**Kick-off: geared servo axis for parcel sorters**

A national postal operator is tendering for the diverter drives in its sorting centres. Each drive is a brushless servo motor with a planetary gearbox that turns a toothed-belt pulley. We plan for 2,000 a year. It is a premium product: downtime costs the operator more than the purchase, but we still compete on price.

**Performance**
- Ratio 5:1, as the operator's motion software is fixed.
- 9.7 N m continuous at 600 rpm, 31.5 N m peak.
- Motor power 630 W from the operator's existing 230 V three-phase drives.
- Belt pull 2,500 N at the middle of the pulley. Output bearing life 20,000 h at a mean 100 rpm.
- Hold 10 N m at the output when power is lost.
- Lost motion at the output no more than 10 arcmin.

**Interfaces**
- Steel machine plate 250 mm square and 18 mm thick, bored 70 H7, with four M6 threads on an 85 mm circle.
- Pulley: bore 22 mm, length 36 mm, 6 x 6 x 32 key, held by an M8 screw in the shaft end. Its rear face lies 20 mm in front of our mounting face.
- The drives read a two-pole resolver (7 V, 10 kHz) and a normally closed temperature contact through an eight-pin M12 plug. Power comes by a six-pole M17 connector, with 24 V on two poles.

**Room and mass, without cables**
- 360 mm behind the mounting face.
- From the shaft axis: 90 mm above, 45 mm below and to each side.
- No more than 8 kg, for one fitter.

**Environment and service**
- Air up to 40 °C, paper dust, spray cleaning: IP65.
- Fitters must part gearbox and motor with hand tools, without draining oil or losing the feedback zero.
- Rolling bearings and shaft seals in standard sizes, so that spares can be tendered too.

We have turning, milling, grinding, gear cutting, winding and assembly in house. Regular suppliers cover castings, forgings, extrusions, pressings, mouldings, sheet metal, heat treatment, coating and circuit boards.

# The design

**1. From the pulley back to the motor**

The middle of the pulley lies 20 + 18 = 38 mm in front of the mounting face. That lever, more than the torque, sizes the output end. With 97% assumed for the gears, the motor must give 31.5 / (5 × 0.97) = 6.5 N m peak and 2.0 N m continuous at 3,000 rpm, which is 630 W. The drag of seals and preloaded bearings comes on top and must still be worked out.

**2. A gearhead that comes off with its oil in**

Cutting the sun gear on the motor shaft would save a coupling and a seal, but parting the units would open the oil. I make two closed units instead. The motor has a plain 11 mm shaft end, and a slit ring clamps the gearhead's hub onto it. Neck and adapter take 31 mm of length, which the room allows.

The clamp has one M4 screw of class 12.9 at 4.5 N m, reached through an M6 hole with a screw plug. I estimate that it slips at about 11 N m when oily, against 6.5 needed; this is to be tested. Four radial screws hold the neck, so a straight driver reaches them.

**3. One planetary stage inside the bolt circle**

- Sun 24, planets 36 and ring 96 teeth give 1 + 96/24 = 5. Since (24 + 96)/3 is whole, three planets space evenly.
- At module 0.6 the ring's pitch circle is 57.6 mm. Module 0.8 makes it 76.8 mm, and with tooth roots and walls the case would outgrow the 85 mm bolt circle.
- At peak each sun mesh carries 6.5 / 3 / 0.0072 = 301 N. Over 14 mm of width that is 301 / (14 × 0.6) = 36 MPa, or 240 with 4.5 for tooth form and notch and 1.5 for uneven load, against some 600 for case-hardened 16MnCr5 bent both ways.
- The ring gear is a separate piece of 42CrMo4, because the bearing shoulder in the housing would stop a broach. It is shrunk in and stands out 4.5 mm to centre the plate behind.
- Backlash as cut is 0.02 mm at the sun and 0.03 mm at the ring. At the 18 mm planet radius, 0.025/18 is 4.8 arcmin. Needle play of up to 0.013 mm adds 2.5, before the shrink fit closes the ring's spaces a little.

**4. Bearings for a pull ahead of the flange**

Two 6005 ball bearings at the ends of the same 32.5 mm would sit 20.5 mm apart. The front one would carry 2,500 × 55.5 / 20.5 = 6.8 kN and, with a rating of 11.9 kN, last about 900 h at 100 rpm.

Two 32005 taper roller bearings back to back have their load centres about 26 mm apart, the front one 32 mm behind the pull. It carries 2,500 × 58 / 25.7 = 5.6 kN. With a 27 kN rating, life is about 30,000 h. The preload must keep its axial force under 2.9 kN, where life is still 21,000 h. A nut on M25 x 1 sets the preload, and its hardened 40 mm rim is the seal's running surface.

Shaft and planet carrier are one piece of 42CrMo4. The weakest section is the 23.4 mm thread relief: 2,500 N × 29.5 mm / 1,258 mm³ = 59 MPa. A notch factor of 3 makes it 177, against some 400 for quenched and tempered 42CrMo4 in rotating bending. The key's side in the pulley sees 31.5 / 0.011 / (26 × 2.5) = 44 MPa at peak.

**5. A motor that cools without a fan**

A fan would allow a shorter motor but would clog with paper dust. I use the length instead: a 110 mm stack, 56 mm across with a 31 mm bore, in a finned 6063 extrusion 73 mm square and 179 mm long. The continuous shear stress in the gap is 2 / (2π × 0.0155² × 0.11) = 12 kPa, modest enough for still air. At rated load in 40 °C air I estimate 120 °C in the class F winding and 107 °C on the housing; both are to be tested.

Eighteen slots and six poles would cog. The rotor core is therefore four packs, with their poles stepped by 5° from one to the next, which spreads the steps over one 20° slot pitch. Glass bandage holds the magnets, leaving a 0.5 mm running gap.

The front 6002 bearing fixes the rotor along the axis. The rear 6001 slides under a 40 N wave washer, so heat can lengthen the shaft.

**6. Hold at the fast end**

A brake on the output would need the full 10 N m. On the motor shaft 2 N m is enough, so a bought 2.5 N m permanent-magnet brake, 48 mm across, fits behind the front shield. Magnet and hub abut the two rings of the front bearing, which keeps the casting's tolerances out of the 0.2 mm gap.

**7. Keep water out and wires apart**

- FKM lip seals sit at output, hub and motor shaft, with O-rings at the shields, keeper, gear case and neck.
- The lip seals measure 40 x 55 x 8, 16 x 30 x 7 and 15 x 26 x 7 mm, all in the ISO 6194 series; 38 x 54, 17 x 30 and 15 x 24 mm would lie outside it. Under its 16 mm seal the hub keeps 2.5 mm of wall round the sun's press fit, which I estimate to carry 18 N m at its loosest, against 6.5 needed.
- Spigots and a push-in plug alone would let spray into the coupling room. An O-ring therefore lies behind the neck screws, its 1.5 mm cord squeezed into 1.2 mm. A bead of silicone sealant fills the corner round the motor's pilot, and a rubber washer seals the screw plug in the access hole.
- Flat gaskets are 3 mm silicone sponge. Cast collars round the cover and box foot screws, and the lid's skirt, land metal on metal and fix the squeezed height at 2 mm.
- The terminal box has the six-pole socket and a screened gland in its rear wall. A passive board carries mains on the left and low voltage on the right.
- Motor leads rise through one slot in the housing and a two-hole grommet. The brake's wires pass the stator in an oval tube.
- The earth wire has its own screw. The box's collars carry earth on to a bare pad on the housing.

**8. Making 2,000 a year**

- Gear housing (C45) and output shaft: forged, turned, milled, ground.
- Planets and sun: hobbed, case-hardened, ground. Ring gear: turned, broached, nitrided.
- Input hub, clamp ring, preload nut and motor shaft: turned steel.
- Middle plate, adapter, keeper and cover plate: turned 6061, with milled outlines where square.
- Shields, rear cover, box and lid: die-cast A380. Drafted cores keep walls even, and machined faces carry 0.5 mm of stock.
- Finned housing: extruded, then bored and milled. Balancing plates: turned stainless steel. Terminal board: etched FR4.
- Laminations: stamped from 0.5 mm M400-50A. Gaskets: die-cut. Grommet: moulded silicone.
- Bought: bearings, seals, brake, resolver, magnets, connectors, pins and screws.

**9. Assembly and service**

1. Wind the stator and shrink it into the housing over its locating pin.
2. Build rotor, brake and front shield as one cartridge, check the brake gap with a feeler gauge, and slide it in from the front.
3. Pass the leads up through the slot, then fit the rear shield with the resolver's stator, the plate and the resolver's rotor. Set the zero and close the cover.
4. Fit the box, grommet, board, plugs and lid.
5. Load the planets into the carrier from the side and press in their pins. Press the bearing cups and shrink the ring gear into the gear housing, fit the carrier and set the preload. Pass the sun through the hub seal in a 0.1 mm film sleeve, which makes its teeth 15.8 mm across, less than the hub's 16. Add the input side and 28 cm³ of oil.
6. Run sealant round the motor's pilot, screw on the adapter and lay the O-ring in its neck. Slide on the gearhead, fit the neck screws, tighten the clamp and screw in the plug.

To part the units, first lock off the drive's 230 V, prop the diverter and take the belt off the pulley, as only brake and clamp hold its 10 N m. Then unscrew the plug, release the brake with 24 V, turn the clamp screw to the hole and loosen it, then remove the four neck screws. Oil and resolver stay untouched.

**10. Check against the brief**

| Target | Verdict |
|---|---|
| Ratio 5:1 | Met |
| 630 W, 9.7 N m at 600 rpm | To be tested; the winding temperature decides, with the drag added |
| 31.5 N m peak | To be tested; the clamp is estimated to slip at 11 N m against 6.5 |
| 20,000 h at 2,500 N and 100 rpm | Met, about 30,000 h worked out, or 21,000 h at the preload's limit |
| Hold 10 N m | Not shown hot; 2.5 × 5 = 12.5 N m as rated, but heat weakens the brake's magnets. Its maker must state at least 2 N m at the motor's temperature, or a stronger brake is needed |
| 10 arcmin | To be tested; 7.3 worked out, and the tolerances of the teeth must be set to add no more than 2.7 |
| Plate, pulley, drive and connectors | Met with a steel pulley; the shaft ends 0.8 mm inside the pulley, as a flat end washer would miss a flush one; with 0.3 mm of tolerance on each length, 0.2 mm is left to clamp |
| 360 mm behind the face | Met, 324 mm |
| 90 mm above, 45 mm elsewhere | Met without the guard, 80 and 41.6 mm; the guard must stay within the same 90 and 45 mm |
| 8 kg | To be tested; estimate 6.9 kg without the guard |
| 40 °C air | To be tested |
| IP65 | To be tested for motor, box, gear case and coupling room |
| Parting with hand tools | Open; the resolver keeps its zero to the rotor, but the pulley must be homed again, as the clamp has no fixed angle, and the brake needs 24 V with the drive's 230 V locked off. The operator has yet to say whether both will do; if not, the clamp needs a fixed angle and the brake a hand release |
| Standard bearings and shaft seals | Met; the bearings are 32005, HK1012 and 6001 to 6003, and the three seals have sizes from the ISO 6194 series |
| Price | Not costed; to be worked out before release |

Weak spots:
- At a constant 600 rpm under full belt pull, the output bearings last only about 5,000 h, or 3,500 h at the preload's limit; such duty needs larger ones.
- The housing is too hot to touch at full load and needs its warning label. A perforated guard must also keep hands off it, and until then safety to the touch is missed. The guard slows the air and catches paper dust, so it must come off for cleaning, and the temperatures, its own too, have to be tested with it on and dusty. The room leaves it at most 8.5 mm from the fins. Halfway between their 107 °C and the air's 40 °C it would reach some 74 °C itself, too hot for bare metal, so its material, gap, holes and reach over box and rear cover have to be worked out first. The model below still lacks this guard, and I won't release it without one.
- The shaft's shoulder is only 1.2 mm wide, so a soft pulley needs a support washer, which pushes its rear face off the 20 mm. The operator must still name the pulley's material; for a soft one the shoulder and the preload nut's front face have to move back by the washer's thickness.

design.py (build123d, millimetres) builds the pieces and their assembly, and ends with product, the parts list, where each made piece names the folder of its shop programs. Its other words: bodies: what moves as one, the first standing still; joins: how the copies of a body hold; joints: a tree, each at 0 in the pose drawn; couples: gears, screws, belts and cables; cables: drawn only; order: each copy with the way it comes from, and how far; show: about six seconds of the product at work; stands: false if it is held, hung or bolted down; mounted: what a wall, door or bench holds; planet: wheels on a carrier; in_place: wound, tied or threaded where it sits; yearly: how many are made in a year; spec: the ratings, loads, sizes and flows of such a product; drives: what moves each axis; fills: oil, gas, sand, potting or vacuum in a vessel, not drawn; tolerances: datums, sizes and fits that matter, by piece. Part 1 of 3:

FILE: design.py
"""Brushless servo motor, 75 mm frame, with holding brake, resolver and a 5:1 planetary gearhead.

Round pieces are built about their own z axis, which points to the rear of the unit, with y up.
Turned outlines are lists of (diameter, z) from front to rear. Names that end in _Y are stations
along the unit, measured from the gearhead's mounting face.
"""

import functools
import math
from collections import namedtuple

from build123d import *


# ---------------------------------------------------------------- threads, fits and seals
PITCH = {3: 0.5, 4: 0.7, 5: 0.8, 6: 1, 8: 1.25}
CLEAR = {3: 3.4, 4: 4.5, 5: 5.5, 6: 6.6}
COUNTERBORE = {3: 6, 4: 8, 5: 9.5}
SUNK_HEAD = 2.24  # a countersunk head's diameter over its thread's
DRILL_POINT = 140
SPIGOT_PLAY = 0.03
SEAT_FIT = 0.01  # k6 under a bearing's inner ring
CORD, CORD_GROOVE, CORD_DEPTH = 1.5, 2, 1.2  # O-rings, squeezed by a fifth
GASKET, GASKET_GAP = 3, 2  # closed-cell foam, squeezed by a third, which takes up the scatter of cast faces
STOP_D, FOOT_STOP_D, STOP_PLAY = 6, 8, 0.3  # cast collars round the screws land metal on metal and set that squeeze
ENTRY_SEAL, ENTRY_GAP = 1, 0.8  # rubber washers under socket, gland and access plug
LOCK_WASHER_T, COPPER_RING = 0.5, (4.2, 8, 1)
DRAFT, SIDE_DRAFT, CORE_DRAFT, CAST_R = 1.5, 1, 3, 0.7
STOCK = 0.5  # on the machined faces of die castings

# ---------------------------------------------------------------- gear set
MODULE, PRESSURE_ANGLE = 0.6, 20
THINNING, SUN_THINNING = 0.015, 0.005
SUN_TEETH, PLANET_TEETH, PLANETS = 24, 36, 3
RING_TEETH = SUN_TEETH + 2 * PLANET_TEETH
RING_ADDENDUM = 0.8  # in modules; the short tips keep out of the planets' fillets
RATIO = 1 + RING_TEETH / SUN_TEETH
ORBIT = MODULE * (SUN_TEETH + PLANET_TEETH) / 2
PLANET_W, WASHER_T, WASHER_D, PLANET_PLAY = 14, 0.5, 16, 0.2
PIN_D, PIN_L, PIN_FIT, NEEDLE_D, NEEDLE_L = 10, 26, 0.03, 14, 12
NEEDLE_FIT = 0.025  # R6, the seat of a drawn cup in a thin rim, which closes the needles' play
NEEDLE_SEAT_D = NEEDLE_D - NEEDLE_FIT

# ---------------------------------------------------------------- gear housing
FLANGE, FLANGE_T, CORNER_D = 76, 7, 103
BOLT_CIRCLE = 85  # output face: four M6 on an 85 circle round a 70 g6 pilot
PILOT_D, PILOT_L = 70, 17
WAIST_D, BARREL_D, BARREL_Y, BLEND = 68, 78, 26, 1.5
BACK_FLANGE_Y, MIDDLE_Y = 40, 47
OUT_SEAL_D, OUT_SEAL_W, SEAL_W = 55, 8, 7
JOURNAL_D, CUP_D, TAPER_W, CUP_W = 25, 47, 15, 11.5  # 32005
TAPER_FIT = 0.02  # n6 under the cones, N7 round the cups
CUP_SEAT_D, CONE_SEAT_D = CUP_D - TAPER_FIT, JOURNAL_D + TAPER_FIT
CUP_SHOULDER_D, FRONT_CUP_Y, REAR_CUP_Y = 42, 6, 8.5
CHAMBER_D, CHAMBER_Y, TEETH_Y = 60.4, 20.5, 30  # the oil's room, and the shoulder that the ring gear stops on
OIL_PLUG, OIL_PITCH, OIL_PLUG_L, OIL_Y = 8, 1, 8, 25  # DIN 906 M8 x 1
REGISTER_D, REGISTER_L = 67, 4.5  # the ring gear stands out of the housing and centres the middle plate
RING_FIT = 0.05  # it carries 70 N m at its loosest, against 25 at the peak
RING_D, RING_L = REGISTER_D - SPIGOT_PLAY, MIDDLE_Y + REGISTER_L - TEETH_Y
RING_TIP_D = MODULE * (RING_TEETH - 2 * RING_ADDENDUM)
AXIS_HEIGHT = FLANGE / 2

# ---------------------------------------------------------------- output shaft with carrier
SHAFT_D, TIP_Y, SHOULDER_Y, SHOULDER_D = 22, -55.2, -20, 24.4  # the tip stays inside the 36 mm pulley, so that a flat washer clamps it
KEY_W, KEY_L, KEY_DEPTH, KEY_Y, KEY_HOLE_AT = 6, 32, 3.5, -38, 11.5  # DIN 6885 A
KEY_ANGLE = 30
KEYWAY_W, KEYWAY_L = KEY_W - 0.03, KEY_L + 0.2  # 6 P9, the tight seat
CENTRE_THREAD, CENTRE_DEPTH, CENTRE_BORE, CENTRE_BORE_L, CENTRE_MOUTH = 8, 19, 8.4, 6, 13  # DIN 332 DR M8
NUT_D, NUT_PITCH, NUT_HOLE, NUT_HOLE_DEPTH, NUT_HOLE_R, NUT_ANGLE = 40, 1, 3, 4, 15.5, 17
NUT_Y = SHOULDER_Y + 1  # a pulley or its support washer is drawn against the shaft's shoulder, clear of the nut
NUT_L = FRONT_CUP_Y - TAPER_W - NUT_Y
THREAD_END_Y, RELIEF_D, RELIEF_W = -11.5, 23.4, 3
CARRIER_D, CARRIER_Y, CARRIER_L = 54, REAR_CUP_Y + TAPER_W, 27
WINDOW_Y, WINDOW_W, WINDOW_R, WINDOW_FLOOR = 30, 26, 3.5, 4
WINDOW_L = PLANET_W + 2 * WASHER_T + PLANET_PLAY
SUN_ROOM_D = 17.5
PLANET_Y = WINDOW_Y + (WINDOW_L - PLANET_W) / 2

# ---------------------------------------------------------------- sun, hub and clamp
HUB_Y, HUB_L, HUB_COLLAR_D = 52, 33.5, 21
HUB_BORE = 11.02  # 11 F7: the motor's shaft slides in at the rear, the sun is pressed in at the front
HUB_NOSE_D, HUB_LEAD_IN, HUB_LAND = 15.95, (13.9, 2.2), (16.95, 8)  # 16 h11 under the seal, then a land in front of the circlip
SUN_W, SUN_NECK_D, SUN_SHANK_L, SUN_FIT = 15.5, 12.7, 9.5, 0.035  # the fit carries 18 N m at its loosest
SUN_SHANK_D = HUB_BORE + SUN_FIT
HUB_BEARING, HUB_BEARING_Y = (17, 35, 10), 62.3  # 6003
HUB_CLIP = (16.2, 1, 2.3, 3.8, 1.7)  # DIN 471 17 x 1: groove, thickness, width, lug, plier hole
BORE_CLIP = (37, 1.5, 3.4, 5.4, 2.5)  # DIN 472 35 x 1.5
CLAMP_D, CLAMP_BORE, CLAMP_W, CLAMP_SLIT, CLAMP_OFFSET, CLAMP_SEAT = 32, 15, 10, 1.5, 9.2, 6.5
BALANCE_HOLE, BALANCE_R, BALANCE_ANGLE, BALANCE_STEP = 3.7, 11.8, 250, 30  # they lie opposite the slit and the screw's counterbore
HUB_SLIT, HUB_SLIT_L, HUB_RECESS = 1, 13.5, 5  # the slits run on through the collar
CLAMP_RELIEF = 2  # the ring's bore opens toward the fingers' root, so that it presses on their free ends
CLAMP_Y = HUB_Y + HUB_L - CLAMP_W

# ---------------------------------------------------------------- middle plate and motor adapter
MIDDLE_T, NECK_D, ADAPTER_Y, MOTOR_Y = 8, 65, 76, 86
BOSS_D, HUB_SEAL_D, LIP_D, LIP_T = 56, 30, 22, 1.5
NECK_SCREW_Y, NECK_SCREW_R, NECK_THREAD = 63.5, 32.2, 7
NECK_Y = MIDDLE_Y + MIDDLE_T
MOTOR_FLANGE, ADAPTER_CHAMFER = 75, 5.5
MOTOR_CIRCLE, MOTOR_PILOT_D, MOTOR_PILOT_L = 75, 60, 2.5  # motor face: four M5 on a 75 circle round a 60 h6 pilot
HEAD_DEPTH, CASE_HEAD_DEPTH = 5, 3  # counterbores
ACCESS_D, ACCESS_L, ACCESS_SEAL_D = 6, 10, 9  # an M6 screw closes the hole

# ---------------------------------------------------------------- finned housing
FRAME, FRAME_Y, FRAME_L = 73, 98, 179
LOBE, LOBE_R, NOTCH, NOTCH_R = 24.3, 1.5, 26.8, 4  # the hollow corners
GROOVES, GROOVE_PITCH, GROOVE_W, FIN_R = 8, 4.5, 2.5, 0.4
GROOVE_DEPTH = 4
POCKETS, POCKET_AT, POCKET_W, POCKET_DEPTH = ((17, 20), (89, 40)), 20.8, 3.5, 2  # start and length of the short slots
POCKET_R = 1.5
FACES = (0, 90, 180, 270)
POCKET_PLACES = [(face, side, *pocket) for face in FACES for side in (-1, 1) for pocket in POCKETS if (face, side, pocket) != (90, 1, POCKETS[1])]  # the top's plain side has no long slot
PORT = (29.5, 19)  # the shields' screws
PORT_THREAD = 10.5
FRONT_BORE, STATOR_D, EXTRUDED_BORE = 55, 56, 53.5
PAD_HEIGHT, PAD_Y = 32, 231  # the flat under the terminal box
LEAD_SLOT, LEAD_SLOT_Y = (24, 12), 265  # the small plugs and the phases' crimped contacts pass through it one by one
STATOR_PIN, STATOR_PIN_L, STATOR_PIN_X, STATOR_PIN_Y = 3, 8, 9.6, 245  # the stator's notch slides over it as over a key
SHIELD_PIN_R, SHIELD_PIN_OUT = 32, 3  # a pin of the same size lets each shield go on one way only

# ---------------------------------------------------------------- shields but for their outlines
SHIELD_T, SHIELD_R, SPIGOT_L = FRAME_Y - MOTOR_Y, 6, 7.5
KEEPER_D, KEEPER_Z, KEEPER_T, KEEPER_CIRCLE, KEEPER_BORE = 50, 0.1, 5, 41, 26
FRONT_BEARING, FRONT_BEARING_Z = (15, 32, 9), 8.5  # 6002
KEEPER_GAP = 0.3  # the keeper's nose clamps the outer ring against the brake's pilot, so its flange stays clear of the floor
MOTOR_CLIP = (14.3, 1, 2.2, 3.6, 1.7)  # DIN 471 15 x 1
REAR_Y, REAR_T, REAR_SPIGOT_L = FRAME_Y + FRAME_L, 11, 5.5
REAR_BEARING, REAR_BEARING_PLAY = (12, 28, 8), 0.01  # 6001; it slides in a G6 seat
WAVE_HEIGHT, SHIM = 1.4, (22, 27.9, 0.5)  # the wave washer stands 3.4 high when free, and pushes with 40 N
LEAD_WINDOW, LEAD_WINDOW_R = (14, 5.5), 22  # the resolver's plug passes through it
WEB = 3

# ---------------------------------------------------------------- stator and rotor
SHEET, LAMINATIONS, STACK_Y = 0.5, 220, 142
STACK = SHEET * LAMINATIONS
SLOTS, POLES, STATOR_BORE, SHRINK_FIT = 18, 6, 31, 0.08
TOOTH_W, SLOT_IN, SLOT_OUT, SLOT_MOUTH, SLOT_R = 2.7, 16.6, 23, 1.6, 0.6
BACK_NOTCH_W, BACK_NOTCH_DEPTH = 5, 3
LEAD_TUBE, LEAD_TUBE_WALL, LEAD_TUBE_Y, LEAD_TUBE_L = (4.6, 2.4), 0.3, 117, 139  # oval; it takes the brake's two wires past the armature and the stator
LEAD_TUBE_R = STATOR_D / 2 - BACK_NOTCH_DEPTH + LEAD_TUBE[1] / 2
LINER_T, LINER_CUFF = 0.2, 3
WEDGE_T, WEDGE_H = 0.25, 3.2  # its legs lie inside the liner, for 3 mm of creepage from wire to tooth
END_TURN_GAP, END_TURN_L, END_TURN_IN, END_TURN_OUT, END_TURN_R = LINER_CUFF, 10.5, 33, 49, 2.5
PHASE_PAPERS, PHASE_PAPER_T, PHASE_PAPER_L = (38.4, 43.4), 0.25, 7  # between the three tiers of each end turn
TAPE_T, SWITCH_D, SWITCH_H, SWITCH_CAP_T = 0.5, 8, 3.5, 0.5  # tape and cap each bear the test voltage
END_TURN_Y = STACK_Y + STACK + END_TURN_GAP + END_TURN_L + TAPE_T
AIR_GAP, BANDAGE_T = 0.5, 0.3
MAGNET_D = STATOR_BORE - 2 * (AIR_GAP + BANDAGE_T)
CORE_FLATS, CORE_BORE, CORE_PLAY = 23.4, 18, 0.06  # the packs slide on over their tabs and are glued, so the thin sheets bear no hoop stress
PACKS = 4
SKEW_STEP = 360 / SLOTS / PACKS  # the packs are stepped over one slot pitch, which cuts the cogging to 1% of the rated torque
PACK_ANGLES = [face + k * SKEW_STEP for k, face in enumerate((0, 180, 60, 240))]  # each has its own groove in the shaft; opposite grooves balance
TAB_W, TAB_R, TAB_PLAY = 2.9, 8.3, 0.1
MAGNET_W, GLUE = 12, 0.03
BALANCER_T = 3
STUB_D, STUB_L = 11, 23  # the motor's plain 11 k6 shaft end
BRAKE_SEAT_D, BRAKE_SEAT_L, BRAKE_FIT, COLLAR_D, COLLAR_L, WAIST_SHAFT_D = 16, 16, 0.035, 21, 4, 16
BRAKE_D, BRAKE_L, BRAKE_MAGNET_L = 48, 22, 15
BRAKE_GAP = 0.2  # magnet and hub are sold matched, and abut the bearing's outer and inner ring: no size of shield or keeper enters the gap
BRAKE_PILOT_L = SHIELD_T + SPIGOT_L - FRONT_BEARING_Z - FRONT_BEARING[2]
BRAKE_SOCKET_R = 25.3
RESOLVER_D, RESOLVER_L, RESOLVER_BORE, RESOLVER_SEAT, RESOLVER_CIRCLE = 36.8, 16, 9.5, 2, 45
SERVO_LAND, SERVO_GROOVE, SERVO_GROOVE_D, CLEAT_T = 1.5, 2, 33.8, 1.6  # size 15 servo mount: the stator turns all round under three clamps
RESOLVER_SHIM = (RESOLVER_BORE, 14, 0.5)  # chosen in steps of 0.1 to bring the rotor level with the stator
TAIL_THREAD, TAIL_PITCH, TAIL_L = 8, 1, 6
BRAKE_Y = FRAME_Y + SPIGOT_L

# ---------------------------------------------------------------- rear plate and cover
PLATE_Y, PLATE_T, COVER, COVER_CHAMFER = REAR_Y + REAR_T, 5, 74, 5
COVER_Y, COVER_L, COVER_RIM, COVER_R = PLATE_Y + PLATE_T + GASKET_GAP, 29, 4, 5
COVER_SCREW, COVER_FOOT, COVER_BOSS, COVER_WELL = 30.5, 5.5, 5.8, 6.6
WALL = 2.5
RESOLVER_Y = PLATE_Y + PLATE_T - RESOLVER_SEAT

# ---------------------------------------------------------------- terminal box: z up from its foot, y to the rear
BOX_W, BOX_L, BOX_H, BOX_R, BOX_Y, LID_T = 72, 70, 41, 2.5, 259, 4
LID_SCREWS, LID_HEAD, LID_THREAD = (63, 61), 7.5, 9.5
BOX_WALL, COLUMN, SKIRT, LID_PAD = 3.5, 10.5, 1.2, 8.2  # the lid's skirt and corner pads land on the rim, and its gasket lies inside them
BOX_FOOT = PAD_HEIGHT + GASKET_GAP
PLINTH, PLINTH_AT, PLINTH_H, BOX_FLOOR = (56, 43), -5, 4, 3.2  # 1.5 clear of the fins' ends and of the rear shield
FOOT_SCREWS, FOOT_THREAD = (38, 28), 7.5
GROMMET_AT, GROMMET_SEAT, GROMMET_T = (0, LEAD_SLOT_Y - BOX_Y), [size + 1 for size in LEAD_SLOT], 6  # it stands on the edge of the housing's slot
MAINS_WAY, SIGNAL_WAY = (-7, 4.5), (6, 6.5)  # place and diameter of its two holes
BOARD, BOARD_AT, BOARD_Z, BOARD_T, BOARD_SCREWS = (62.6, 26), -10, 13, 1.6, (55, 15)
EARTH_AT, EARTH_Z, EARTH_BOSS, LUG_T = (-27, 14), 17, 8, 0.8
SOCKET_X, SOCKET_THREAD, GLAND_X, GLAND_THREAD, ENTRY_Z, ENTRY_L = -8, 16, 15, 12, 21, 8
Series = namedtuple("Series", "pitch ends depth height top")  # of a header; top is the height with its plug
Header = namedtuple("Header", "at pins series")
VH, PH, ZH = Series(7.92, 3.9, 8.5, 9, 14), Series(2, 3.9, 4.5, 6, 8), Series(1.5, 3, 3.5, 4.5, 6.5)
WINDING, SUPPLY = Header((-11, -4), 3, VH), Header((-11, -15.5), 3, VH)  # mains on the left
BRAKE_IN, BRAKE_OUT = Header((19, -2), 2, PH), Header((9, -2), 2, PH)
RESOLVER_IN, THERMAL_IN, SIGNAL_OUT = Header((10.5, -13), 6, ZH), Header((20, -13), 2, ZH), Header((14, -19.5), 8, PH)

# ---------------------------------------------------------------- labels, cable and tie
FILM = 0.2
WARNING_LABEL, WARNING_AT = (30, 70), (-2.8, 141)
SEAL_LABEL, SEAL_Y = (25, 17), 95.5
TYPE_LABEL, TYPE_Y = (27, 10), 317
NECK_LABEL_L, NECK_LABEL_ANGLE = 14, 70
CABLE_D, PLUG_AT, PLUG_WAY = 5, (5, 397, 55), (-7, 4, -5)
TIE_AT, TIE_WAY, TIE_BUNDLE, TIE_W, TIE_T = (13, 353, 58), (5, 8, -1), 12.4, 3.6, 1.1

UP = (Align.CENTER, Align.CENTER, Align.MIN)
DOWN = (Align.CENTER, Align.CENTER, Align.MAX)
FLIP = Rot(180, 0, 0)


# ================================================================ patterns and sketches
def polar(radius, angle):
    return radius * math.cos(math.radians(angle)), radius * math.sin(math.radians(angle))


def circle_of(diameter, count, start=0):
    return [polar(diameter / 2, start + 360 * k / count) for k in range(count)]


def corners(across, along, at=0):
    return [(i * across / 2, at + j * along / 2) for i, j in ((1, 1), (-1, 1), (-1, -1), (1, -1))]


def on_rear(points, z):
    """Places on a face that looks toward +z."""
    return [Pos(x, y, z) for x, y in points]


def on_front(points, z):
    """Places on a face that looks toward -z."""
    return [Pos(x, y, z) * FLIP for x, y in points]


def radial(angle, radius, z, aside=0):
    """A place whose z axis points outward at that angle."""
    return Rot(0, 0, angle) * Pos(radius, aside, z) * Rot(0, 90, 0)


def half_section(outside, inside=None):
    inside = inside or [(0, outside[0][1]), (0, outside[-1][1])]
    with BuildSketch(Plane.XZ) as section:
        with BuildLine():
            Polyline(*[(d / 2, z) for d, z in outside + inside[::-1]], close=True)
        make_face()
    return section.sketch


def o_ring_groove(d, z):
    """The outline of a spigot across its groove, whose middle lies at z."""
    floor, half = d - 2 * CORD_DEPTH, CORD_GROOVE / 2
    return [(d - SPIGOT_PLAY, z - half), (floor, z - half), (floor, z + half), (d - SPIGOT_PLAY, z + half)]


def cut_square(side, corner):
    with BuildSketch() as square:
        Rectangle(side, side)
        chamfer(square.vertices(), corner)
    return square.sketch


def drafted(outline, z, depth, angle=DRAFT, end_radius=0):
    """A prism from that outline at z, up or down, that narrows as it goes."""
    with BuildPart() as prism:
        extrude(Pos(0, 0, z) * outline, depth, dir=(0, 0, 1))
        draft(prism.faces().filter_by(Axis.Z, reverse=True), Plane.XY.offset(z), math.copysign(1, depth) * angle)
        if end_radius:
            fillet(prism.faces().sort_by(Axis.Z, reverse=depth > 0)[0].edges(), end_radius)
    return prism.part


def rounded(across, along, radius, at=0):
    with BuildSketch() as outline:
        with Locations((0, at)):
            RectangleRounded(across, along, radius)
    return outline.sketch


def drill_cone(d):
    return d / 2 / math.tan(math.radians(DRILL_POINT / 2))


def blind_thread(d, depth):
    """A tapped hole along -z, drilled two pitches deeper."""
    core, drilled = d - PITCH[d], depth + 2 * PITCH[d]
    with BuildPart() as hole:
        revolve(half_section([(d, 0), (d, -depth), (core, -depth), (core, -drilled)], [(0, 0), (0, -drilled - drill_cone(core))]), Axis.Z)
    return hole.part


def gear_outline(teeth, tip, root, thinning):
    """Involute teeth, the first one on +x. tip and root are in modules from the pitch circle."""
    pitch = MODULE * teeth / 2
    base = pitch * math.cos(math.radians(PRESSURE_ANGLE))
    outer, inner = pitch + tip * MODULE, pitch - root * MODULE
    start = max(base, inner)

    def involute(r):
        angle = math.acos(base / r)
        return math.degrees(math.tan(angle) - angle)

    def flank(r, middle, side):
        return polar(r, middle + side * (90 / teeth - math.degrees(thinning / 2 / pitch) + involute(pitch) - involute(max(r, base))))

    edges, step = [], 360 / teeth
    for middle in (k * step for k in range(teeth)):
        for side in (-1, 1):
            edges.append(Edge.make_three_point_arc(*(flank(r, middle, side) for r in (start, pitch, outer))))
            if start > inner:
                edges.append(Edge.make_line(flank(inner, middle, side), flank(start, middle, side)))
        edges.append(Edge.make_three_point_arc(flank(outer, middle, -1), polar(outer, middle), flank(outer, middle, 1)))
        edges.append(Edge.make_three_point_arc(flank(inner, middle, 1), polar(inner, middle + step / 2), flank(inner, middle + step, -1)))
    return Face(Wire(edges))


BOLTS = circle_of(BOLT_CIRCLE, 4, 45)
MOTOR_BOLTS = circle_of(MOTOR_CIRCLE, 4, 45)
SIDE_PORTS = corners(2 * PORT[0], 2 * PORT[1])
ALL_PORTS = SIDE_PORTS + corners(2 * PORT[1], 2 * PORT[0])
KEEPER_HOLES, BRAKE_HOLES = circle_of(KEEPER_CIRCLE, 3, 90), circle_of(KEEPER_CIRCLE, 3, 30)
CLEAT_ANGLES = (30, 150, 270)
RESOLVER_HOLES = [polar(RESOLVER_CIRCLE / 2, a) for a in CLEAT_ANGLES]
COVER_HOLES = corners(2 * COVER_SCREW, 2 * COVER_SCREW)
LID_HOLES, FOOT_HOLES, BOARD_HOLES = corners(*LID_SCREWS), corners(*FOOT_SCREWS, PLINTH_AT), corners(*BOARD_SCREWS, BOARD_AT)
DIAGONALS = (45, 135, 225, 315)
PLANET_ANGLES = [90 + 360 * k / PLANETS for k in range(PLANETS)]
NUT_HOLES = circle_of(2 * NUT_HOLE_R, 2)
SHIELD_PIN_AT = polar(SHIELD_PIN_R, DIAGONALS[-1])
BALANCE_HOLES = [polar(BALANCE_R, BALANCE_ANGLE + k * BALANCE_STEP) for k in (-1, 0, 1)]

# ================================================================ gearhead
RING_SEAT_D, GEAR_CORDS = RING_D - RING_FIT, [MIDDLE_Y + offset - TEETH_Y for offset in (-3, 2)]  # one O-ring in the housing, one in the middle plate
GEAR_PILOT = [(PILOT_D - 1.6, -PILOT_L), (PILOT_D - 0.02, 0.8 - PILOT_L), (PILOT_D - 0.02, -2), (PILOT_D - 0.6, -2), (PILOT_D - 0.6, 0), (CORNER_D, 0)]
GEAR_WAIST = [(CORNER_D, FLANGE_T), (WAIST_D, FLANGE_T), (BARREL_D, BARREL_Y), (BARREL_D, BACK_FLANGE_Y), (CORNER_D, BACK_FLANGE_Y)]
GEAR_BACK = [(CORNER_D, MIDDLE_Y)]
GEAR_FRONT_BORE = [(OUT_SEAL_D + 0.6, -PILOT_L), (OUT_SEAL_D, 0.8 - PILOT_L), (OUT_SEAL_D, OUT_SEAL_W + 0.3 - PILOT_L), (CUP_D + 1, OUT_SEAL_W + 0.3 - PILOT_L),
                   (CUP_SEAT_D, OUT_SEAL_W + 1.3 - PILOT_L), (CUP_SEAT_D, FRONT_CUP_Y), (CUP_SHOULDER_D, FRONT_CUP_Y)]
GEAR_REAR_BORE = [(CUP_SHOULDER_D, REAR_CUP_Y), (CUP_SEAT_D, REAR_CUP_Y), (CUP_SEAT_D, CHAMBER_Y - 0.8), (CUP_D + 1, CHAMBER_Y), (CHAMBER_D, CHAMBER_Y), (CHAMBER_D, TEETH_Y),
                  (RING_SEAT_D, TEETH_Y), (RING_SEAT_D, MIDDLE_Y - 1), (REGISTER_D + 0.6, MIDDLE_Y)]


def make_gear_housing():
    with BuildPart() as housing:
        revolve(half_section(GEAR_PILOT + GEAR_WAIST + GEAR_BACK, GEAR_FRONT_BORE + GEAR_REAR_BORE), Axis.Z)
        roots = [e for e in housing.edges().filter_by(GeomType.CIRCLE) if (round(2 * e.radius), round(e.arc_center.Z)) in (GEAR_WAIST[1], GEAR_WAIST[3])]
        fillet(roots, BLEND)
        Box(FLANGE, FLANGE, 2 * CORNER_D, mode=Mode.INTERSECT)
        with Locations(on_front(BOLTS, 0)):
            Hole(CLEAR[6] / 2, FLANGE_T)
        with Locations(on_rear(BOLTS, MIDDLE_Y)):
            Hole(5 / 2, MIDDLE_Y - BACK_FLANGE_Y)  # M5
        with Locations(radial(0, FLANGE / 2, OIL_Y)):
            Hole(OIL_PLUG / 2, FLANGE / 2 - RING_TIP_D / 2)  # to fill in the oil
    return housing.part


RING_OUTSIDE = [(RING_D - 1, 0), (RING_D, 1), *(p for z in GEAR_CORDS for p in o_ring_groove(REGISTER_D, z)), (RING_D, RING_L - 0.5), (RING_D - 1, RING_L)]
RING_INSIDE = [(RING_TIP_D, 0), (RING_TIP_D, RING_L - 0.5), (RING_TIP_D + 1, RING_L)]


def ring_spaces():
    return gear_outline(RING_TEETH, 1.25, 1, -THINNING)


def make_ring_gear():
    """Open at both ends, so that the broach is drawn right through."""
    with BuildPart() as ring:
        revolve(half_section(RING_OUTSIDE, RING_INSIDE), Axis.Z)
        extrude(ring_spaces(), RING_L, dir=(0, 0, 1), mode=Mode.SUBTRACT)
    return ring.part


JOURNAL_Y = THREAD_END_Y + RELIEF_W
CARRIER_END_Y = CARRIER_Y + CARRIER_L
OUTPUT_OUTSIDE = [(SHAFT_D - 1.6, TIP_Y), (SHAFT_D + SEAT_FIT, TIP_Y + 0.8), (SHAFT_D + SEAT_FIT, SHOULDER_Y), (SHOULDER_D, SHOULDER_Y), (JOURNAL_D, SHOULDER_Y + 0.3),
                  (JOURNAL_D, THREAD_END_Y), (RELIEF_D, THREAD_END_Y), (RELIEF_D, JOURNAL_Y), (CONE_SEAT_D, JOURNAL_Y), (CONE_SEAT_D, CARRIER_Y),
                  (CARRIER_D - 1, CARRIER_Y), (CARRIER_D, CARRIER_Y + 0.5), (CARRIER_D, CARRIER_END_Y - 0.5), (CARRIER_D - 1, CARRIER_END_Y)]
CENTRE_CONE_L = (CENTRE_MOUTH - CENTRE_BORE) / 2 / math.tan(math.radians(30))
SUN_ROOM_Y = WINDOW_Y - 1.5


def make_output_shaft():
    with BuildPart() as shaft:
        revolve(half_section(OUTPUT_OUTSIDE), Axis.Z)
        with Locations(on_front([(0, 0)], TIP_Y)):
            add(blind_thread(CENTRE_THREAD, CENTRE_DEPTH), mode=Mode.SUBTRACT)
            Hole(CENTRE_BORE / 2, CENTRE_BORE_L)
            Cone(CENTRE_BORE / 2, CENTRE_MOUTH / 2, CENTRE_CONE_L, align=DOWN, mode=Mode.SUBTRACT)
        with BuildSketch(Plane(radial(90, SHAFT_D / 2 - KEY_DEPTH, KEY_Y))):
            SlotOverall(KEYWAY_L, KEYWAY_W)
        extrude(amount=KEY_W, mode=Mode.SUBTRACT)
        with Locations((0, 0, CARRIER_END_Y)):
            Hole(SUN_ROOM_D / 2, CARRIER_END_Y - SUN_ROOM_Y)
        with BuildSketch(*[Plane(radial(a, WINDOW_FLOOR, WINDOW_Y + WINDOW_L / 2)) for a in PLANET_ANGLES]):
            RectangleRounded(WINDOW_L, WINDOW_W, WINDOW_R)
        extrude(amount=CARRIER_D / 2, mode=Mode.SUBTRACT)
        with Locations(on_rear([polar(ORBIT, a) for a in PLANET_ANGLES], CARRIER_END_Y)):
            Hole((PIN_D - PIN_FIT) / 2, CARRIER_L)
    return shaft.part


NUT_OUTSIDE = [(NUT_D - 1, 0), (NUT_D, 1), (NUT_D, NUT_L - 0.3), (NUT_D - 0.6, NUT_L)]
NUT_INSIDE = [(JOURNAL_D + 1, 0), (JOURNAL_D, 0.5), (JOURNAL_D, NUT_L - 0.5), (JOURNAL_D + 1, NUT_L)]


def make_preload_nut():
    with BuildPart() as nut:
        revolve(half_section(NUT_OUTSIDE, NUT_INSIDE), Axis.Z)
        with Locations(on_front(NUT_HOLES, 0)):
            Hole(NUT_HOLE / 2, NUT_HOLE_DEPTH)  # for the pin spanner
    return nut.part


PLANET_D, SUN_D = MODULE * (PLANET_TEETH + 2), MODULE * (SUN_TEETH + 2)
PLANET_OUTSIDE = [(PLANET_D - 0.6, 0), (PLANET_D, 0.3), (PLANET_D, PLANET_W - 0.3), (PLANET_D - 0.6, PLANET_W)]
PLANET_INSIDE = [(NEEDLE_D + 0.6, 0), (NEEDLE_SEAT_D, 0.5), (NEEDLE_SEAT_D, PLANET_W - 0.5), (NEEDLE_D + 0.6, PLANET_W)]


def make_planet():
    with BuildPart() as planet:
        revolve(half_section(PLANET_OUTSIDE, PLANET_INSIDE), Axis.Z)
        extrude(gear_outline(PLANET_TEETH, 1, 1.25, THINNING), PLANET_W, dir=(0, 0, 1), mode=Mode.INTERSECT)
    return planet.part


SUN_Y = PLANET_Y - (SUN_W - PLANET_W) / 2
SUN_SHOULDER = HUB_Y - SUN_Y
SUN_L = SUN_SHOULDER + SUN_SHANK_L
SUN_HEAD = [(SUN_D - 1, 0), (SUN_D, 0.5), (SUN_D, SUN_W)]
SUN_SHANK = [(SUN_NECK_D, SUN_W), (SUN_NECK_D, SUN_SHOULDER), (SUN_SHANK_D, SUN_SHOULDER), (SUN_SHANK_D, SUN_L - 0.8), (SUN_SHANK_D - 0.4, SUN_L)]


def make_sun():
    with BuildPart() as sun:
        revolve(half_section(SUN_HEAD), Axis.Z)
        extrude(gear_outline(SUN_TEETH, 1, 1.25, SUN_THINNING), SUN_W, dir=(0, 0, 1), mode=Mode.INTERSECT)
        revolve(half_section(SUN_SHANK), Axis.Z)
    return sun.part


def clip_groove(d, clip, z):
    """The outline of a shaft across the groove of a circlip that bears on a ring's face at z."""
    floor, start = clip[0], z - clip[1] - 0.1
    return [(d, start), (floor, start), (floor, z), (d, z)]


HUB_SEAT_D, HUB_SEAT_Z, HUB_CLAMP_Z = HUB_BEARING[0] + SEAT_FIT, HUB_BEARING_Y - HUB_Y, HUB_L - CLAMP_W
HUB_OUTSIDE = [(HUB_LEAD_IN[0], 0), (HUB_NOSE_D, HUB_LEAD_IN[1]), (HUB_NOSE_D, HUB_LAND[1]), HUB_LAND, *clip_groove(HUB_LAND[0], HUB_CLIP, HUB_SEAT_Z),
               (HUB_SEAT_D, HUB_SEAT_Z + 0.5), (HUB_SEAT_D, HUB_SEAT_Z + HUB_BEARING[2]), (HUB_COLLAR_D, HUB_SEAT_Z + HUB_BEARING[2]),
               (HUB_COLLAR_D, HUB_CLAMP_Z), (CLAMP_BORE - SPIGOT_PLAY, HUB_CLAMP_Z), (CLAMP_BORE - SPIGOT_PLAY, HUB_L - 0.4), (CLAMP_BORE - 0.8, HUB_L)]
HUB_INSIDE = [(HUB_BORE + 0.6, 0), (HUB_BORE, 0.3), (HUB_BORE, HUB_L - 0.5), (HUB_BORE + 1, HUB_L)]


def make_input_hub():
    with BuildPart() as hub:
        revolve(half_section(HUB_OUTSIDE, HUB_INSIDE), Axis.Z)
        with Locations((0, 0, HUB_L)), PolarLocations(0, 2, 0, 180):
            Box(HUB_COLLAR_D + 1, HUB_SLIT, HUB_SLIT_L, align=DOWN, mode=Mode.SUBTRACT)  # four fingers; one slit lies under the ring's
        with Locations(radial(90, CLAMP_BORE / 2, HUB_L - CLAMP_W / 2)):
            Hole(HUB_RECESS / 2, CLAMP_BORE / 2)  # the clamp screw lies in it and keeps the ring in place
    return hub.part


CLAMP_OUTSIDE = [(CLAMP_D - 1, 0), (CLAMP_D, 0.5), (CLAMP_D, CLAMP_W - 0.5), (CLAMP_D - 1, CLAMP_W)]
CLAMP_INSIDE = [(CLAMP_BORE + 1, 0), (CLAMP_BORE, CLAMP_RELIEF), (CLAMP_BORE, CLAMP_W - 0.5), (CLAMP_BORE + 1, CLAMP_W)]
CLAMP_SCREW = radial(0, CLAMP_SEAT, CLAMP_W / 2, CLAMP_OFFSET)
CLAMP_HEAD_D = 7.5


def make_clamp_ring():
    with BuildPart() as ring:
        revolve(half_section(CLAMP_OUTSIDE, CLAMP_INSIDE), Axis.Z)
        with Locations(CLAMP_SCREW):
            Cylinder(CLAMP_HEAD_D / 2, CLAMP_D, align=UP, mode=Mode.SUBTRACT)
            Hole(CLEAR[4] / 2, CLAMP_SEAT)
            Hole(4 / 2, CLAMP_D)  # M4
        Box(CLAMP_SLIT, CLAMP_D, CLAMP_W, align=(Align.CENTER, Align.MIN, Align.MIN), mode=Mode.SUBTRACT)
        with Locations(on_rear(BALANCE_HOLES, CLAMP_W)):
            Hole(BALANCE_HOLE / 2)
    return ring.part


MIDDLE_L, MIDDLE_FLOOR, MIDDLE_SEAT = ADAPTER_Y - MIDDLE_Y, REGISTER_L + 0.2, HUB_BEARING_Y - MIDDLE_Y
MIDDLE_CLIP = MIDDLE_SEAT + HUB_BEARING[2]
MIDDLE_OUTSIDE = [(CORNER_D, 0), (CORNER_D, MIDDLE_T), (BOSS_D - SPIGOT_PLAY, MIDDLE_T), (BOSS_D - SPIGOT_PLAY, MIDDLE_L - 1), (BOSS_D - 2, MIDDLE_L)]
MIDDLE_RECESS = [(REGISTER_D + 0.6, 0), (REGISTER_D, 0.7), (REGISTER_D, MIDDLE_FLOOR), (LIP_D, MIDDLE_FLOOR)]
MIDDLE_BORE = [(LIP_D, MIDDLE_FLOOR + LIP_T), (HUB_SEAL_D, MIDDLE_FLOOR + LIP_T), (HUB_SEAL_D, MIDDLE_SEAT - 0.8), (HUB_SEAL_D + 0.6, MIDDLE_SEAT), (HUB_BEARING[1], MIDDLE_SEAT),
               *clip_groove(HUB_BEARING[1], BORE_CLIP, MIDDLE_CLIP + BORE_CLIP[1] + 0.1), (HUB_BEARING[1], MIDDLE_L - 0.4), (HUB_BEARING[1] + 0.8, MIDDLE_L)]


def make_middle_plate():
    with BuildPart() as plate:
        revolve(half_section(MIDDLE_OUTSIDE, MIDDLE_RECESS + MIDDLE_BORE), Axis.Z)
        Box(FLANGE, FLANGE, CORNER_D, mode=Mode.INTERSECT)
        with Locations(on_rear(BOLTS, MIDDLE_T)):
            CounterBoreHole(CLEAR[5] / 2, COUNTERBORE[5] / 2, CASE_HEAD_DEPTH)
        with Locations([radial(a, BOSS_D / 2, NECK_SCREW_Y - MIDDLE_Y) for a in DIAGONALS]):
            add(blind_thread(4, NECK_THREAD), mode=Mode.SUBTRACT)
    return plate.part


NECK_L, ADAPTER_L = ADAPTER_Y - NECK_Y, MOTOR_Y - NECK_Y
ADAPTER_OUTSIDE = [(NECK_D, 0), (NECK_D, NECK_L), (CORNER_D, NECK_L), (CORNER_D, ADAPTER_L)]
NECK_CORD_Z, NECK_GROOVE_D = NECK_L - 5, BOSS_D + 2 * CORD_DEPTH  # the O-ring lies in the adapter's bore, so that no screw hole slides over it
ADAPTER_INSIDE = [(BOSS_D + 1, 0), (BOSS_D, 0.5), (BOSS_D, NECK_CORD_Z - CORD_GROOVE / 2), (NECK_GROOVE_D, NECK_CORD_Z - CORD_GROOVE / 2),
                  (NECK_GROOVE_D, NECK_CORD_Z + CORD_GROOVE / 2), (BOSS_D, NECK_CORD_Z + CORD_GROOVE / 2), (BOSS_D, ADAPTER_L - MOTOR_PILOT_L - 0.5), (MOTOR_PILOT_D, ADAPTER_L - MOTOR_PILOT_L - 0.5),
                  (MOTOR_PILOT_D, ADAPTER_L - 0.5), (MOTOR_PILOT_D + 1, ADAPTER_L)]
NECK_SINK_D = SUNK_HEAD * 4 + NECK_D - 2 * NECK_SCREW_R
ACCESS_Y = CLAMP_Y + CLAMP_W / 2


def make_motor_adapter():
    with BuildPart() as adapter:
        revolve(half_section(ADAPTER_OUTSIDE, ADAPTER_INSIDE), Axis.Z)
        extrude(cut_square(MOTOR_FLANGE, ADAPTER_CHAMFER), ADAPTER_L, mode=Mode.INTERSECT)
        with Locations(on_front(MOTOR_BOLTS, NECK_L)):
            CounterBoreHole(CLEAR[5] / 2, COUNTERBORE[5] / 2, HEAD_DEPTH)
        with Locations([radial(a, NECK_D / 2, NECK_SCREW_Y - NECK_Y) for a in DIAGONALS]):
            CounterSinkHole(CLEAR[4] / 2, NECK_SINK_D / 2, NECK_D / 4, 90)
        with Locations(radial(0, MOTOR_FLANGE / 2, ACCESS_Y - NECK_Y, CLAMP_OFFSET)):
            Hole(ACCESS_D / 2, MOTOR_FLANGE / 4)  # M6; the key reaches the clamp screw here
    return adapter.part


# ================================================================ motor
def frame_outline():
    """A square with hollow corners."""
    half = FRAME / 2
    quarter = [Vector(half, LOBE), Vector(NOTCH, NOTCH), Vector(LOBE, half)]
    with BuildSketch() as outline:
        Polygon(*[p.rotate(Axis.Z, 90 * k) for k in range(4) for p in quarter], align=None)
        fillet(outline.vertices().filter_by(lambda v: abs(abs(v.X) - abs(v.Y)) < 1), NOTCH_R)
        fillet(outline.vertices().filter_by(lambda v: max(abs(v.X), abs(v.Y)) > half - 0.1), LOBE_R)
    return outline.sketch


def finned_outline():
    """The extruded section. The top face lacks its last groove."""
    rows = [(k - (GROOVES - 1) / 2) * GROOVE_PITCH for k in range(GROOVES)]
    with BuildSketch() as section:
        add(frame_outline())
        with Locations([Rot(0, 0, face) * Pos(FRAME / 2, y) for face in FACES for y in (rows[:-1] if face == 90 else rows)]):
            SlotOverall(2 * GROOVE_DEPTH, GROOVE_W, mode=Mode.SUBTRACT)
        fillet(section.vertices().filter_by(lambda v: max(abs(v.X), abs(v.Y)) > FRAME / 2 - 0.1 and min(abs(v.X), abs(v.Y)) < POCKET_AT), FIN_R)
    return section.sketch


FRAME_INSIDE = [(FRONT_BORE + 0.8, 0), (FRONT_BORE, 1), (FRONT_BORE, STACK_Y - FRAME_Y), (STATOR_D, STACK_Y - FRAME_Y), (STATOR_D, FRAME_L - 1), (STATOR_D + 0.8, FRAME_L)]


def make_finned_housing():
    with BuildPart() as housing:
        extrude(finned_outline(), FRAME_L)
        revolve(half_section(FRAME_INSIDE), Axis.Z, mode=Mode.SUBTRACT)
        for face, side, start, length in POCKET_PLACES:
            with BuildSketch(Plane(radial(face, FRAME / 2, start + length / 2, side * POCKET_AT))):
                RectangleRounded(length, POCKET_W, POCKET_R)
            extrude(amount=-POCKET_DEPTH, mode=Mode.SUBTRACT)
        with Locations((0, PAD_HEIGHT, PAD_Y - FRAME_Y)):
            Box(FRAME, FRAME, FRAME_L, align=(Align.CENTER, Align.MIN, Align.MIN), mode=Mode.SUBTRACT)
        with BuildSketch(Plane(radial(90, PAD_HEIGHT, LEAD_SLOT_Y - FRAME_Y))):
            SlotOverall(*LEAD_SLOT, rotation=90)
        extrude(amount=-PAD_HEIGHT / 2, mode=Mode.SUBTRACT)
        with Locations([radial(90, PAD_HEIGHT, BOX_Y + y - FRAME_Y, x) for x, y in FOOT_HOLES]):
            add(blind_thread(4, FOOT_THREAD), mode=Mode.SUBTRACT)
        with Locations((STATOR_PIN_X, PAD_HEIGHT, STATOR_PIN_Y - FRAME_Y)):
            Cylinder(STATOR_PIN / 2, 2 * STATOR_PIN_L, rotation=(90, 0, 0), mode=Mode.SUBTRACT)
        with Locations(on_front(ALL_PORTS, 0) + on_rear(SIDE_PORTS, FRAME_L)):
            add(blind_thread(4, PORT_THREAD), mode=Mode.SUBTRACT)
        with Locations(on_front([SHIELD_PIN_AT], 0) + on_rear([SHIELD_PIN_AT], FRAME_L)):
            Hole(CLEAR[STATOR_PIN] / 2, SHIELD_PIN_OUT + 1)
    return housing.part


FRONT_L, KEEPER_FLOOR = SHIELD_T + SPIGOT_L, KEEPER_Z + KEEPER_T + KEEPER_GAP
FRONT_CORD_Z = SHIELD_T + 3
FRONT_PILOT = [(MOTOR_PILOT_D - 1, -MOTOR_PILOT_L), (MOTOR_PILOT_D - 0.01, 0.5 - MOTOR_PILOT_L), (MOTOR_PILOT_D - 0.01, 0), (CORNER_D + 2, 0)]
FRONT_SPIGOT = [(CORNER_D + 2, SHIELD_T), (FRONT_BORE - SPIGOT_PLAY, SHIELD_T), *o_ring_groove(FRONT_BORE, FRONT_CORD_Z), (FRONT_BORE - SPIGOT_PLAY, FRONT_L - 0.5), (FRONT_BORE - 1, FRONT_L)]
FRONT_INSIDE = [(KEEPER_D + 1, -MOTOR_PILOT_L), (KEEPER_D, 1.2 - MOTOR_PILOT_L), (KEEPER_D, KEEPER_FLOOR), (FRONT_BEARING[1] + 1, KEEPER_FLOOR),
                (FRONT_BEARING[1], KEEPER_FLOOR + 0.5), (FRONT_BEARING[1], FRONT_L - 0.3), (FRONT_BEARING[1] + 0.6, FRONT_L)]
INNER_CORE, SIDE_CORE, CORNER_CORE = (21.2, 6, 86), (31.8, 4.2, 42), (31.6, 4, 8)  # cored pockets: radius, width and angle
TIP_CORE_D, TIP_CORES = 6, circle_of(89, 4, 45)


def slot_core(size, depth):
    """A drafted slot along -z that lies across x."""
    with BuildSketch() as mouth:
        SlotOverall(*size, rotation=90)
    return drafted(mouth.sketch, 0, -depth, CORE_DRAFT, CAST_R)


def arc_core(size, z, depth):
    """A drafted pocket about the axis, its middle on +y."""
    radius, width, angle = size
    with BuildSketch() as mouth:
        with BuildLine():
            path = CenterArc((0, 0), radius, 90 - angle / 2, angle)
        SlotArc(path, width)
    return drafted(mouth.sketch, z, depth, CORE_DRAFT, CAST_R)


def round_core(d, depth, angle=2, end_radius=CAST_R):
    """A drafted pin along z, d across at its root."""
    with BuildSketch() as mouth:
        Circle(d / 2)
    return drafted(mouth.sketch, 0, depth, angle, end_radius)


def flange_cores(z, depth):
    """The pockets in a flange's rear face. The last corner has the pin's cored lead instead."""
    side, corner = arc_core(SIDE_CORE, z, -depth), arc_core(CORNER_CORE, z, -depth)
    return [Rot(0, 0, a - 45) * side for a in DIAGONALS] + [Rot(0, 0, a - 90) * corner for a in DIAGONALS[:-1]] + [Pos(*SHIELD_PIN_AT, z) * round_core(STATOR_PIN - 0.2, 2 - depth)]


def flange_with_spigots(outline, thickness, front, rear):
    """Each spigot is (diameter, length), and is blended into the flange."""
    with BuildPart() as blank:
        add(drafted(outline, -STOCK, thickness + 2 * STOCK, SIDE_DRAFT))
        for (d, length), z, way in ((front, -STOCK, -1), (rear, thickness + STOCK, 1)):
            with BuildSketch(mode=Mode.PRIVATE) as root:
                Circle(d / 2 + STOCK + length * math.tan(math.radians(DRAFT)))
            add(drafted(root.sketch, z, way * length))
            fillet(blank.edges(Select.LAST).filter_by(lambda e: e.is_closed).sort_by(Axis.Z)[0 if way > 0 else -1], CAST_R)
    return blank.part

@functools.cache
def front_shield_casting():
    with BuildPart() as casting:
        add(flange_with_spigots(rounded(MOTOR_FLANGE, MOTOR_FLANGE, SHIELD_R), SHIELD_T, (MOTOR_PILOT_D, MOTOR_PILOT_L), (FRONT_BORE, SPIGOT_L)))
        with Locations((0, 0, -MOTOR_PILOT_L - STOCK)):
            add(round_core(KEEPER_D - STOCK, KEEPER_FLOOR + MOTOR_PILOT_L, CORE_DRAFT), mode=Mode.SUBTRACT)
            add(round_core(FRONT_BEARING[1], FRONT_L - BRAKE_PILOT_L + MOTOR_PILOT_L), mode=Mode.SUBTRACT)
        with PolarLocations(0, 3):
            add(arc_core(INNER_CORE, FRONT_L + STOCK, KEEPER_FLOOR + KEEPER_THREAD - FRONT_L - STOCK), mode=Mode.SUBTRACT)
        add(flange_cores(SHIELD_T + STOCK, SHIELD_T + STOCK - WEB), mode=Mode.SUBTRACT)
        with Locations(on_rear(ALL_PORTS, -STOCK)):
            add(round_core(COUNTERBORE[4] - 2 * STOCK, HEAD_DEPTH, CORE_DRAFT), mode=Mode.SUBTRACT)
        with Locations(on_rear(TIP_CORES, -STOCK)):
            add(round_core(TIP_CORE_D, SHIELD_T + STOCK - WEB, CORE_DRAFT), mode=Mode.SUBTRACT)
        with Locations(on_front(MOTOR_BOLTS, SHIELD_T + STOCK)):
            add(round_core(3.6, SHIELD_T - 2), mode=Mode.SUBTRACT)
        with Locations(on_front(BRAKE_HOLES, FRONT_L + STOCK)):
            add(round_core(CLEAR[3] - 0.2, SHIELD_T - 2.5), mode=Mode.SUBTRACT)
    return casting.part


def make_front_shield():
    with BuildPart() as shield:
        add(front_shield_casting())
        revolve(half_section(FRONT_PILOT + FRONT_SPIGOT, FRONT_INSIDE), Axis.Z, mode=Mode.INTERSECT)
        with Locations(on_front(MOTOR_BOLTS, 0)):
            Hole(5 / 2)  # M5
        with Locations(on_front(ALL_PORTS, 0)):
            CounterBoreHole(CLEAR[4] / 2, COUNTERBORE[4] / 2, HEAD_DEPTH)
        with Locations(on_front(BRAKE_HOLES, KEEPER_FLOOR)):
            CounterBoreHole(CLEAR[3] / 2, COUNTERBORE[3] / 2, BRAKE_HEAD)
        with Locations(on_front(KEEPER_HOLES, KEEPER_FLOOR)):
            Hole(3 / 2, KEEPER_THREAD)  # M3, through to the pockets
        with Locations(on_front([SHIELD_PIN_AT], 0)):
            Hole(STATOR_PIN / 2)
    return shield.part


BRAKE_HEAD, KEEPER_THREAD, KEEPER_L, MOTOR_SEAL_W = 3.3, 6, FRONT_BEARING_Z - KEEPER_Z, 7
KEEPER_CORD_Z, KEEPER_NOSE_D = KEEPER_T / 2, FRONT_BEARING[1] - 0.4
KEEPER_OUTSIDE = [(KEEPER_D - 0.6, 0), (KEEPER_D - SPIGOT_PLAY, 0.3), *o_ring_groove(KEEPER_D, KEEPER_CORD_Z), (KEEPER_D - SPIGOT_PLAY, KEEPER_T - 0.5), (KEEPER_D - 1, KEEPER_T),
                  (KEEPER_NOSE_D, KEEPER_T), (KEEPER_NOSE_D, KEEPER_L - 0.3), (KEEPER_NOSE_D - 0.6, KEEPER_L)]
KEEPER_INSIDE = [(KEEPER_BORE + 0.6, 0), (KEEPER_BORE, 0.6), (KEEPER_BORE, MOTOR_SEAL_W), (KEEPER_BORE - 1.4, MOTOR_SEAL_W), (KEEPER_BORE - 1.4, MOTOR_SEAL_W + 0.8),
                 (KEEPER_BORE + 3, MOTOR_SEAL_W + 0.8), (KEEPER_BORE + 3, KEEPER_L)]


def make_bearing_keeper():
    with BuildPart() as keeper:
        revolve(half_section(KEEPER_OUTSIDE, KEEPER_INSIDE), Axis.Z)
        with Locations(on_front(KEEPER_HOLES, 0)):
            CounterSinkHole(CLEAR[3] / 2, SUNK_HEAD * 3 / 2, counter_sink_angle=90)
    return keeper.part


REAR_L, REAR_FLOOR = REAR_T + PLATE_T, REAR_BEARING[2] + WAVE_HEIGHT + SHIM[2]
REAR_CORD_Z, PLATE_CORD_Z = -2.8, REAR_T + 2.5
REAR_SPIGOT = [(STATOR_D - 1, -REAR_SPIGOT_L), (STATOR_D - SPIGOT_PLAY, 0.5 - REAR_SPIGOT_L), *o_ring_groove(STATOR_D, REAR_CORD_Z), (STATOR_D - SPIGOT_PLAY, 0), (CORNER_D, 0)]
REAR_BOSS = [(CORNER_D, REAR_T), (STATOR_D - SPIGOT_PLAY, REAR_T), *o_ring_groove(STATOR_D, PLATE_CORD_Z), (STATOR_D - SPIGOT_PLAY, REAR_L - 0.4), (STATOR_D - 0.8, REAR_L)]
REAR_SEAT_BORE = REAR_BEARING[1] + REAR_BEARING_PLAY
REAR_BORE = [(REAR_BEARING[1] + 1, -REAR_SPIGOT_L), (REAR_SEAT_BORE, 0.5 - REAR_SPIGOT_L), (REAR_SEAT_BORE, REAR_FLOOR), (REAR_BEARING[1] - 6, REAR_FLOOR)]
RESOLVER_RECESS = [(REAR_BEARING[1] - 6, REAR_L - RESOLVER_SEAT), (RESOLVER_D + SPIGOT_PLAY, REAR_L - RESOLVER_SEAT), (RESOLVER_D + SPIGOT_PLAY, REAR_L - 0.4), (RESOLVER_D + 0.8, REAR_L)]
RESOLVER_THREAD = 7


@functools.cache
def rear_shield_casting():
    with BuildPart() as casting:
        add(flange_with_spigots(frame_outline(), REAR_T, (STATOR_D, REAR_SPIGOT_L), (STATOR_D, PLATE_T)))
        with Locations((0, 0, -REAR_SPIGOT_L - STOCK)):
            add(round_core(REAR_BEARING[1] - STOCK, REAR_FLOOR + REAR_SPIGOT_L), mode=Mode.SUBTRACT)
        with Locations(Pos(0, 0, REAR_L + STOCK) * FLIP):
            add(round_core(RESOLVER_D - 2 * STOCK, RESOLVER_SEAT, CORE_DRAFT), mode=Mode.SUBTRACT)
        with PolarLocations(0, 3):
            add(arc_core(INNER_CORE, -REAR_SPIGOT_L - STOCK, REAR_SPIGOT_L + STOCK + REAR_L - RESOLVER_SEAT - WEB), mode=Mode.SUBTRACT)
        add(flange_cores(REAR_T + STOCK, REAR_T + STOCK - WEB), mode=Mode.SUBTRACT)
        with Locations(on_front(ALL_PORTS, REAR_T + STOCK)):
            add(round_core(CLEAR[4] - STOCK, REAR_T - 2), mode=Mode.SUBTRACT)
        with Locations(on_rear(RESOLVER_HOLES, -REAR_SPIGOT_L - STOCK)):
            add(round_core(5, REAR_SPIGOT_L + STOCK + REAR_L - RESOLVER_THREAD, 1.5), mode=Mode.SUBTRACT)
    return casting.part


def make_rear_shield():
    with BuildPart() as shield:
        add(rear_shield_casting())
        revolve(half_section(REAR_SPIGOT + REAR_BOSS, REAR_BORE + RESOLVER_RECESS), Axis.Z, mode=Mode.INTERSECT)
        with Locations(on_rear(SIDE_PORTS, REAR_T)):
            Hole(CLEAR[4] / 2)
        with Locations(on_rear([SHIELD_PIN_AT], REAR_T)):
            Hole(STATOR_PIN / 2)
        with BuildSketch(Plane.XY.offset(REAR_L)):
            with Locations((0, LEAD_WINDOW_R)):
                SlotOverall(*LEAD_WINDOW)
        extrude(amount=-REAR_L - REAR_SPIGOT_L, mode=Mode.SUBTRACT)
        with Locations(on_rear(RESOLVER_HOLES, REAR_L)):
            Hole(3 / 2, RESOLVER_THREAD)  # M3, through to the cored holes
    return shield.part


def slot_outline(inset=0):
    """One stator slot, on +x, between teeth of even width."""
    half = math.radians(180 / SLOTS)
    near, far = (r * math.tan(half) - TOOTH_W / 2 / math.cos(half) for r in (SLOT_IN, SLOT_OUT))
    with BuildSketch() as slot:
        Polygon((SLOT_IN, -near), (SLOT_OUT, -far), (SLOT_OUT, far), (SLOT_IN, near), align=None)
        fillet(slot.vertices(), SLOT_R)
        if inset:
            offset(amount=-inset)
    return slot.sketch


def slot_mouth():
    with BuildSketch() as mouth:
        with Locations((SLOT_IN - 0.5, 0)):
            Rectangle(3, SLOT_MOUTH)
    return mouth.sketch


def make_stator_lamination():
    with BuildPart() as lamination:
        with BuildSketch():
            Circle((STATOR_D + SHRINK_FIT) / 2)
            Circle(STATOR_BORE / 2, mode=Mode.SUBTRACT)
            with PolarLocations(0, SLOTS):
                add(slot_outline() + slot_mouth(), mode=Mode.SUBTRACT)
            with Locations((0, STATOR_D / 2)):
                RectangleRounded(BACK_NOTCH_W, 2 * BACK_NOTCH_DEPTH, LEAD_TUBE[1] / 2, mode=Mode.SUBTRACT)  # for the brake's lead, behind a tooth
            with Locations((STATOR_PIN_X, PAD_HEIGHT - 0.2)):
                RectangleRounded(STATOR_PIN + 0.2, 2 * STATOR_PIN_L, 0.4, mode=Mode.SUBTRACT)
        extrude(amount=SHEET)
    return lamination.part


def make_rotor_lamination():
    with BuildPart() as lamination:
        with BuildSketch() as flat:
            RegularPolygon(CORE_FLATS / 2, POLES, major_radius=False, rotation=180 / POLES)
            fillet(flat.vertices(), 0.5)
            Circle((CORE_BORE + CORE_PLAY) / 2, mode=Mode.SUBTRACT)
            with Locations((TAB_R + 1, 0)):
                RectangleRounded(2, TAB_W, 0.25)  # the tab keys the pack to its groove
        extrude(amount=SHEET)
    return lamination.part


BALANCER_OUTSIDE = [(MAGNET_D - 0.6, 0), (MAGNET_D, 0.3), (MAGNET_D, BALANCER_T - 0.3), (MAGNET_D - 0.6, BALANCER_T)]
BALANCER_INSIDE = [(CORE_BORE + 0.6, 0), (CORE_BORE + GLUE, 0.3), (CORE_BORE + GLUE, BALANCER_T - 0.3), (CORE_BORE + 0.6, BALANCER_T)]


def make_balancing_plate():
    with BuildPart() as plate:
        revolve(half_section(BALANCER_OUTSIDE, BALANCER_INSIDE), Axis.Z)
    return plate.part
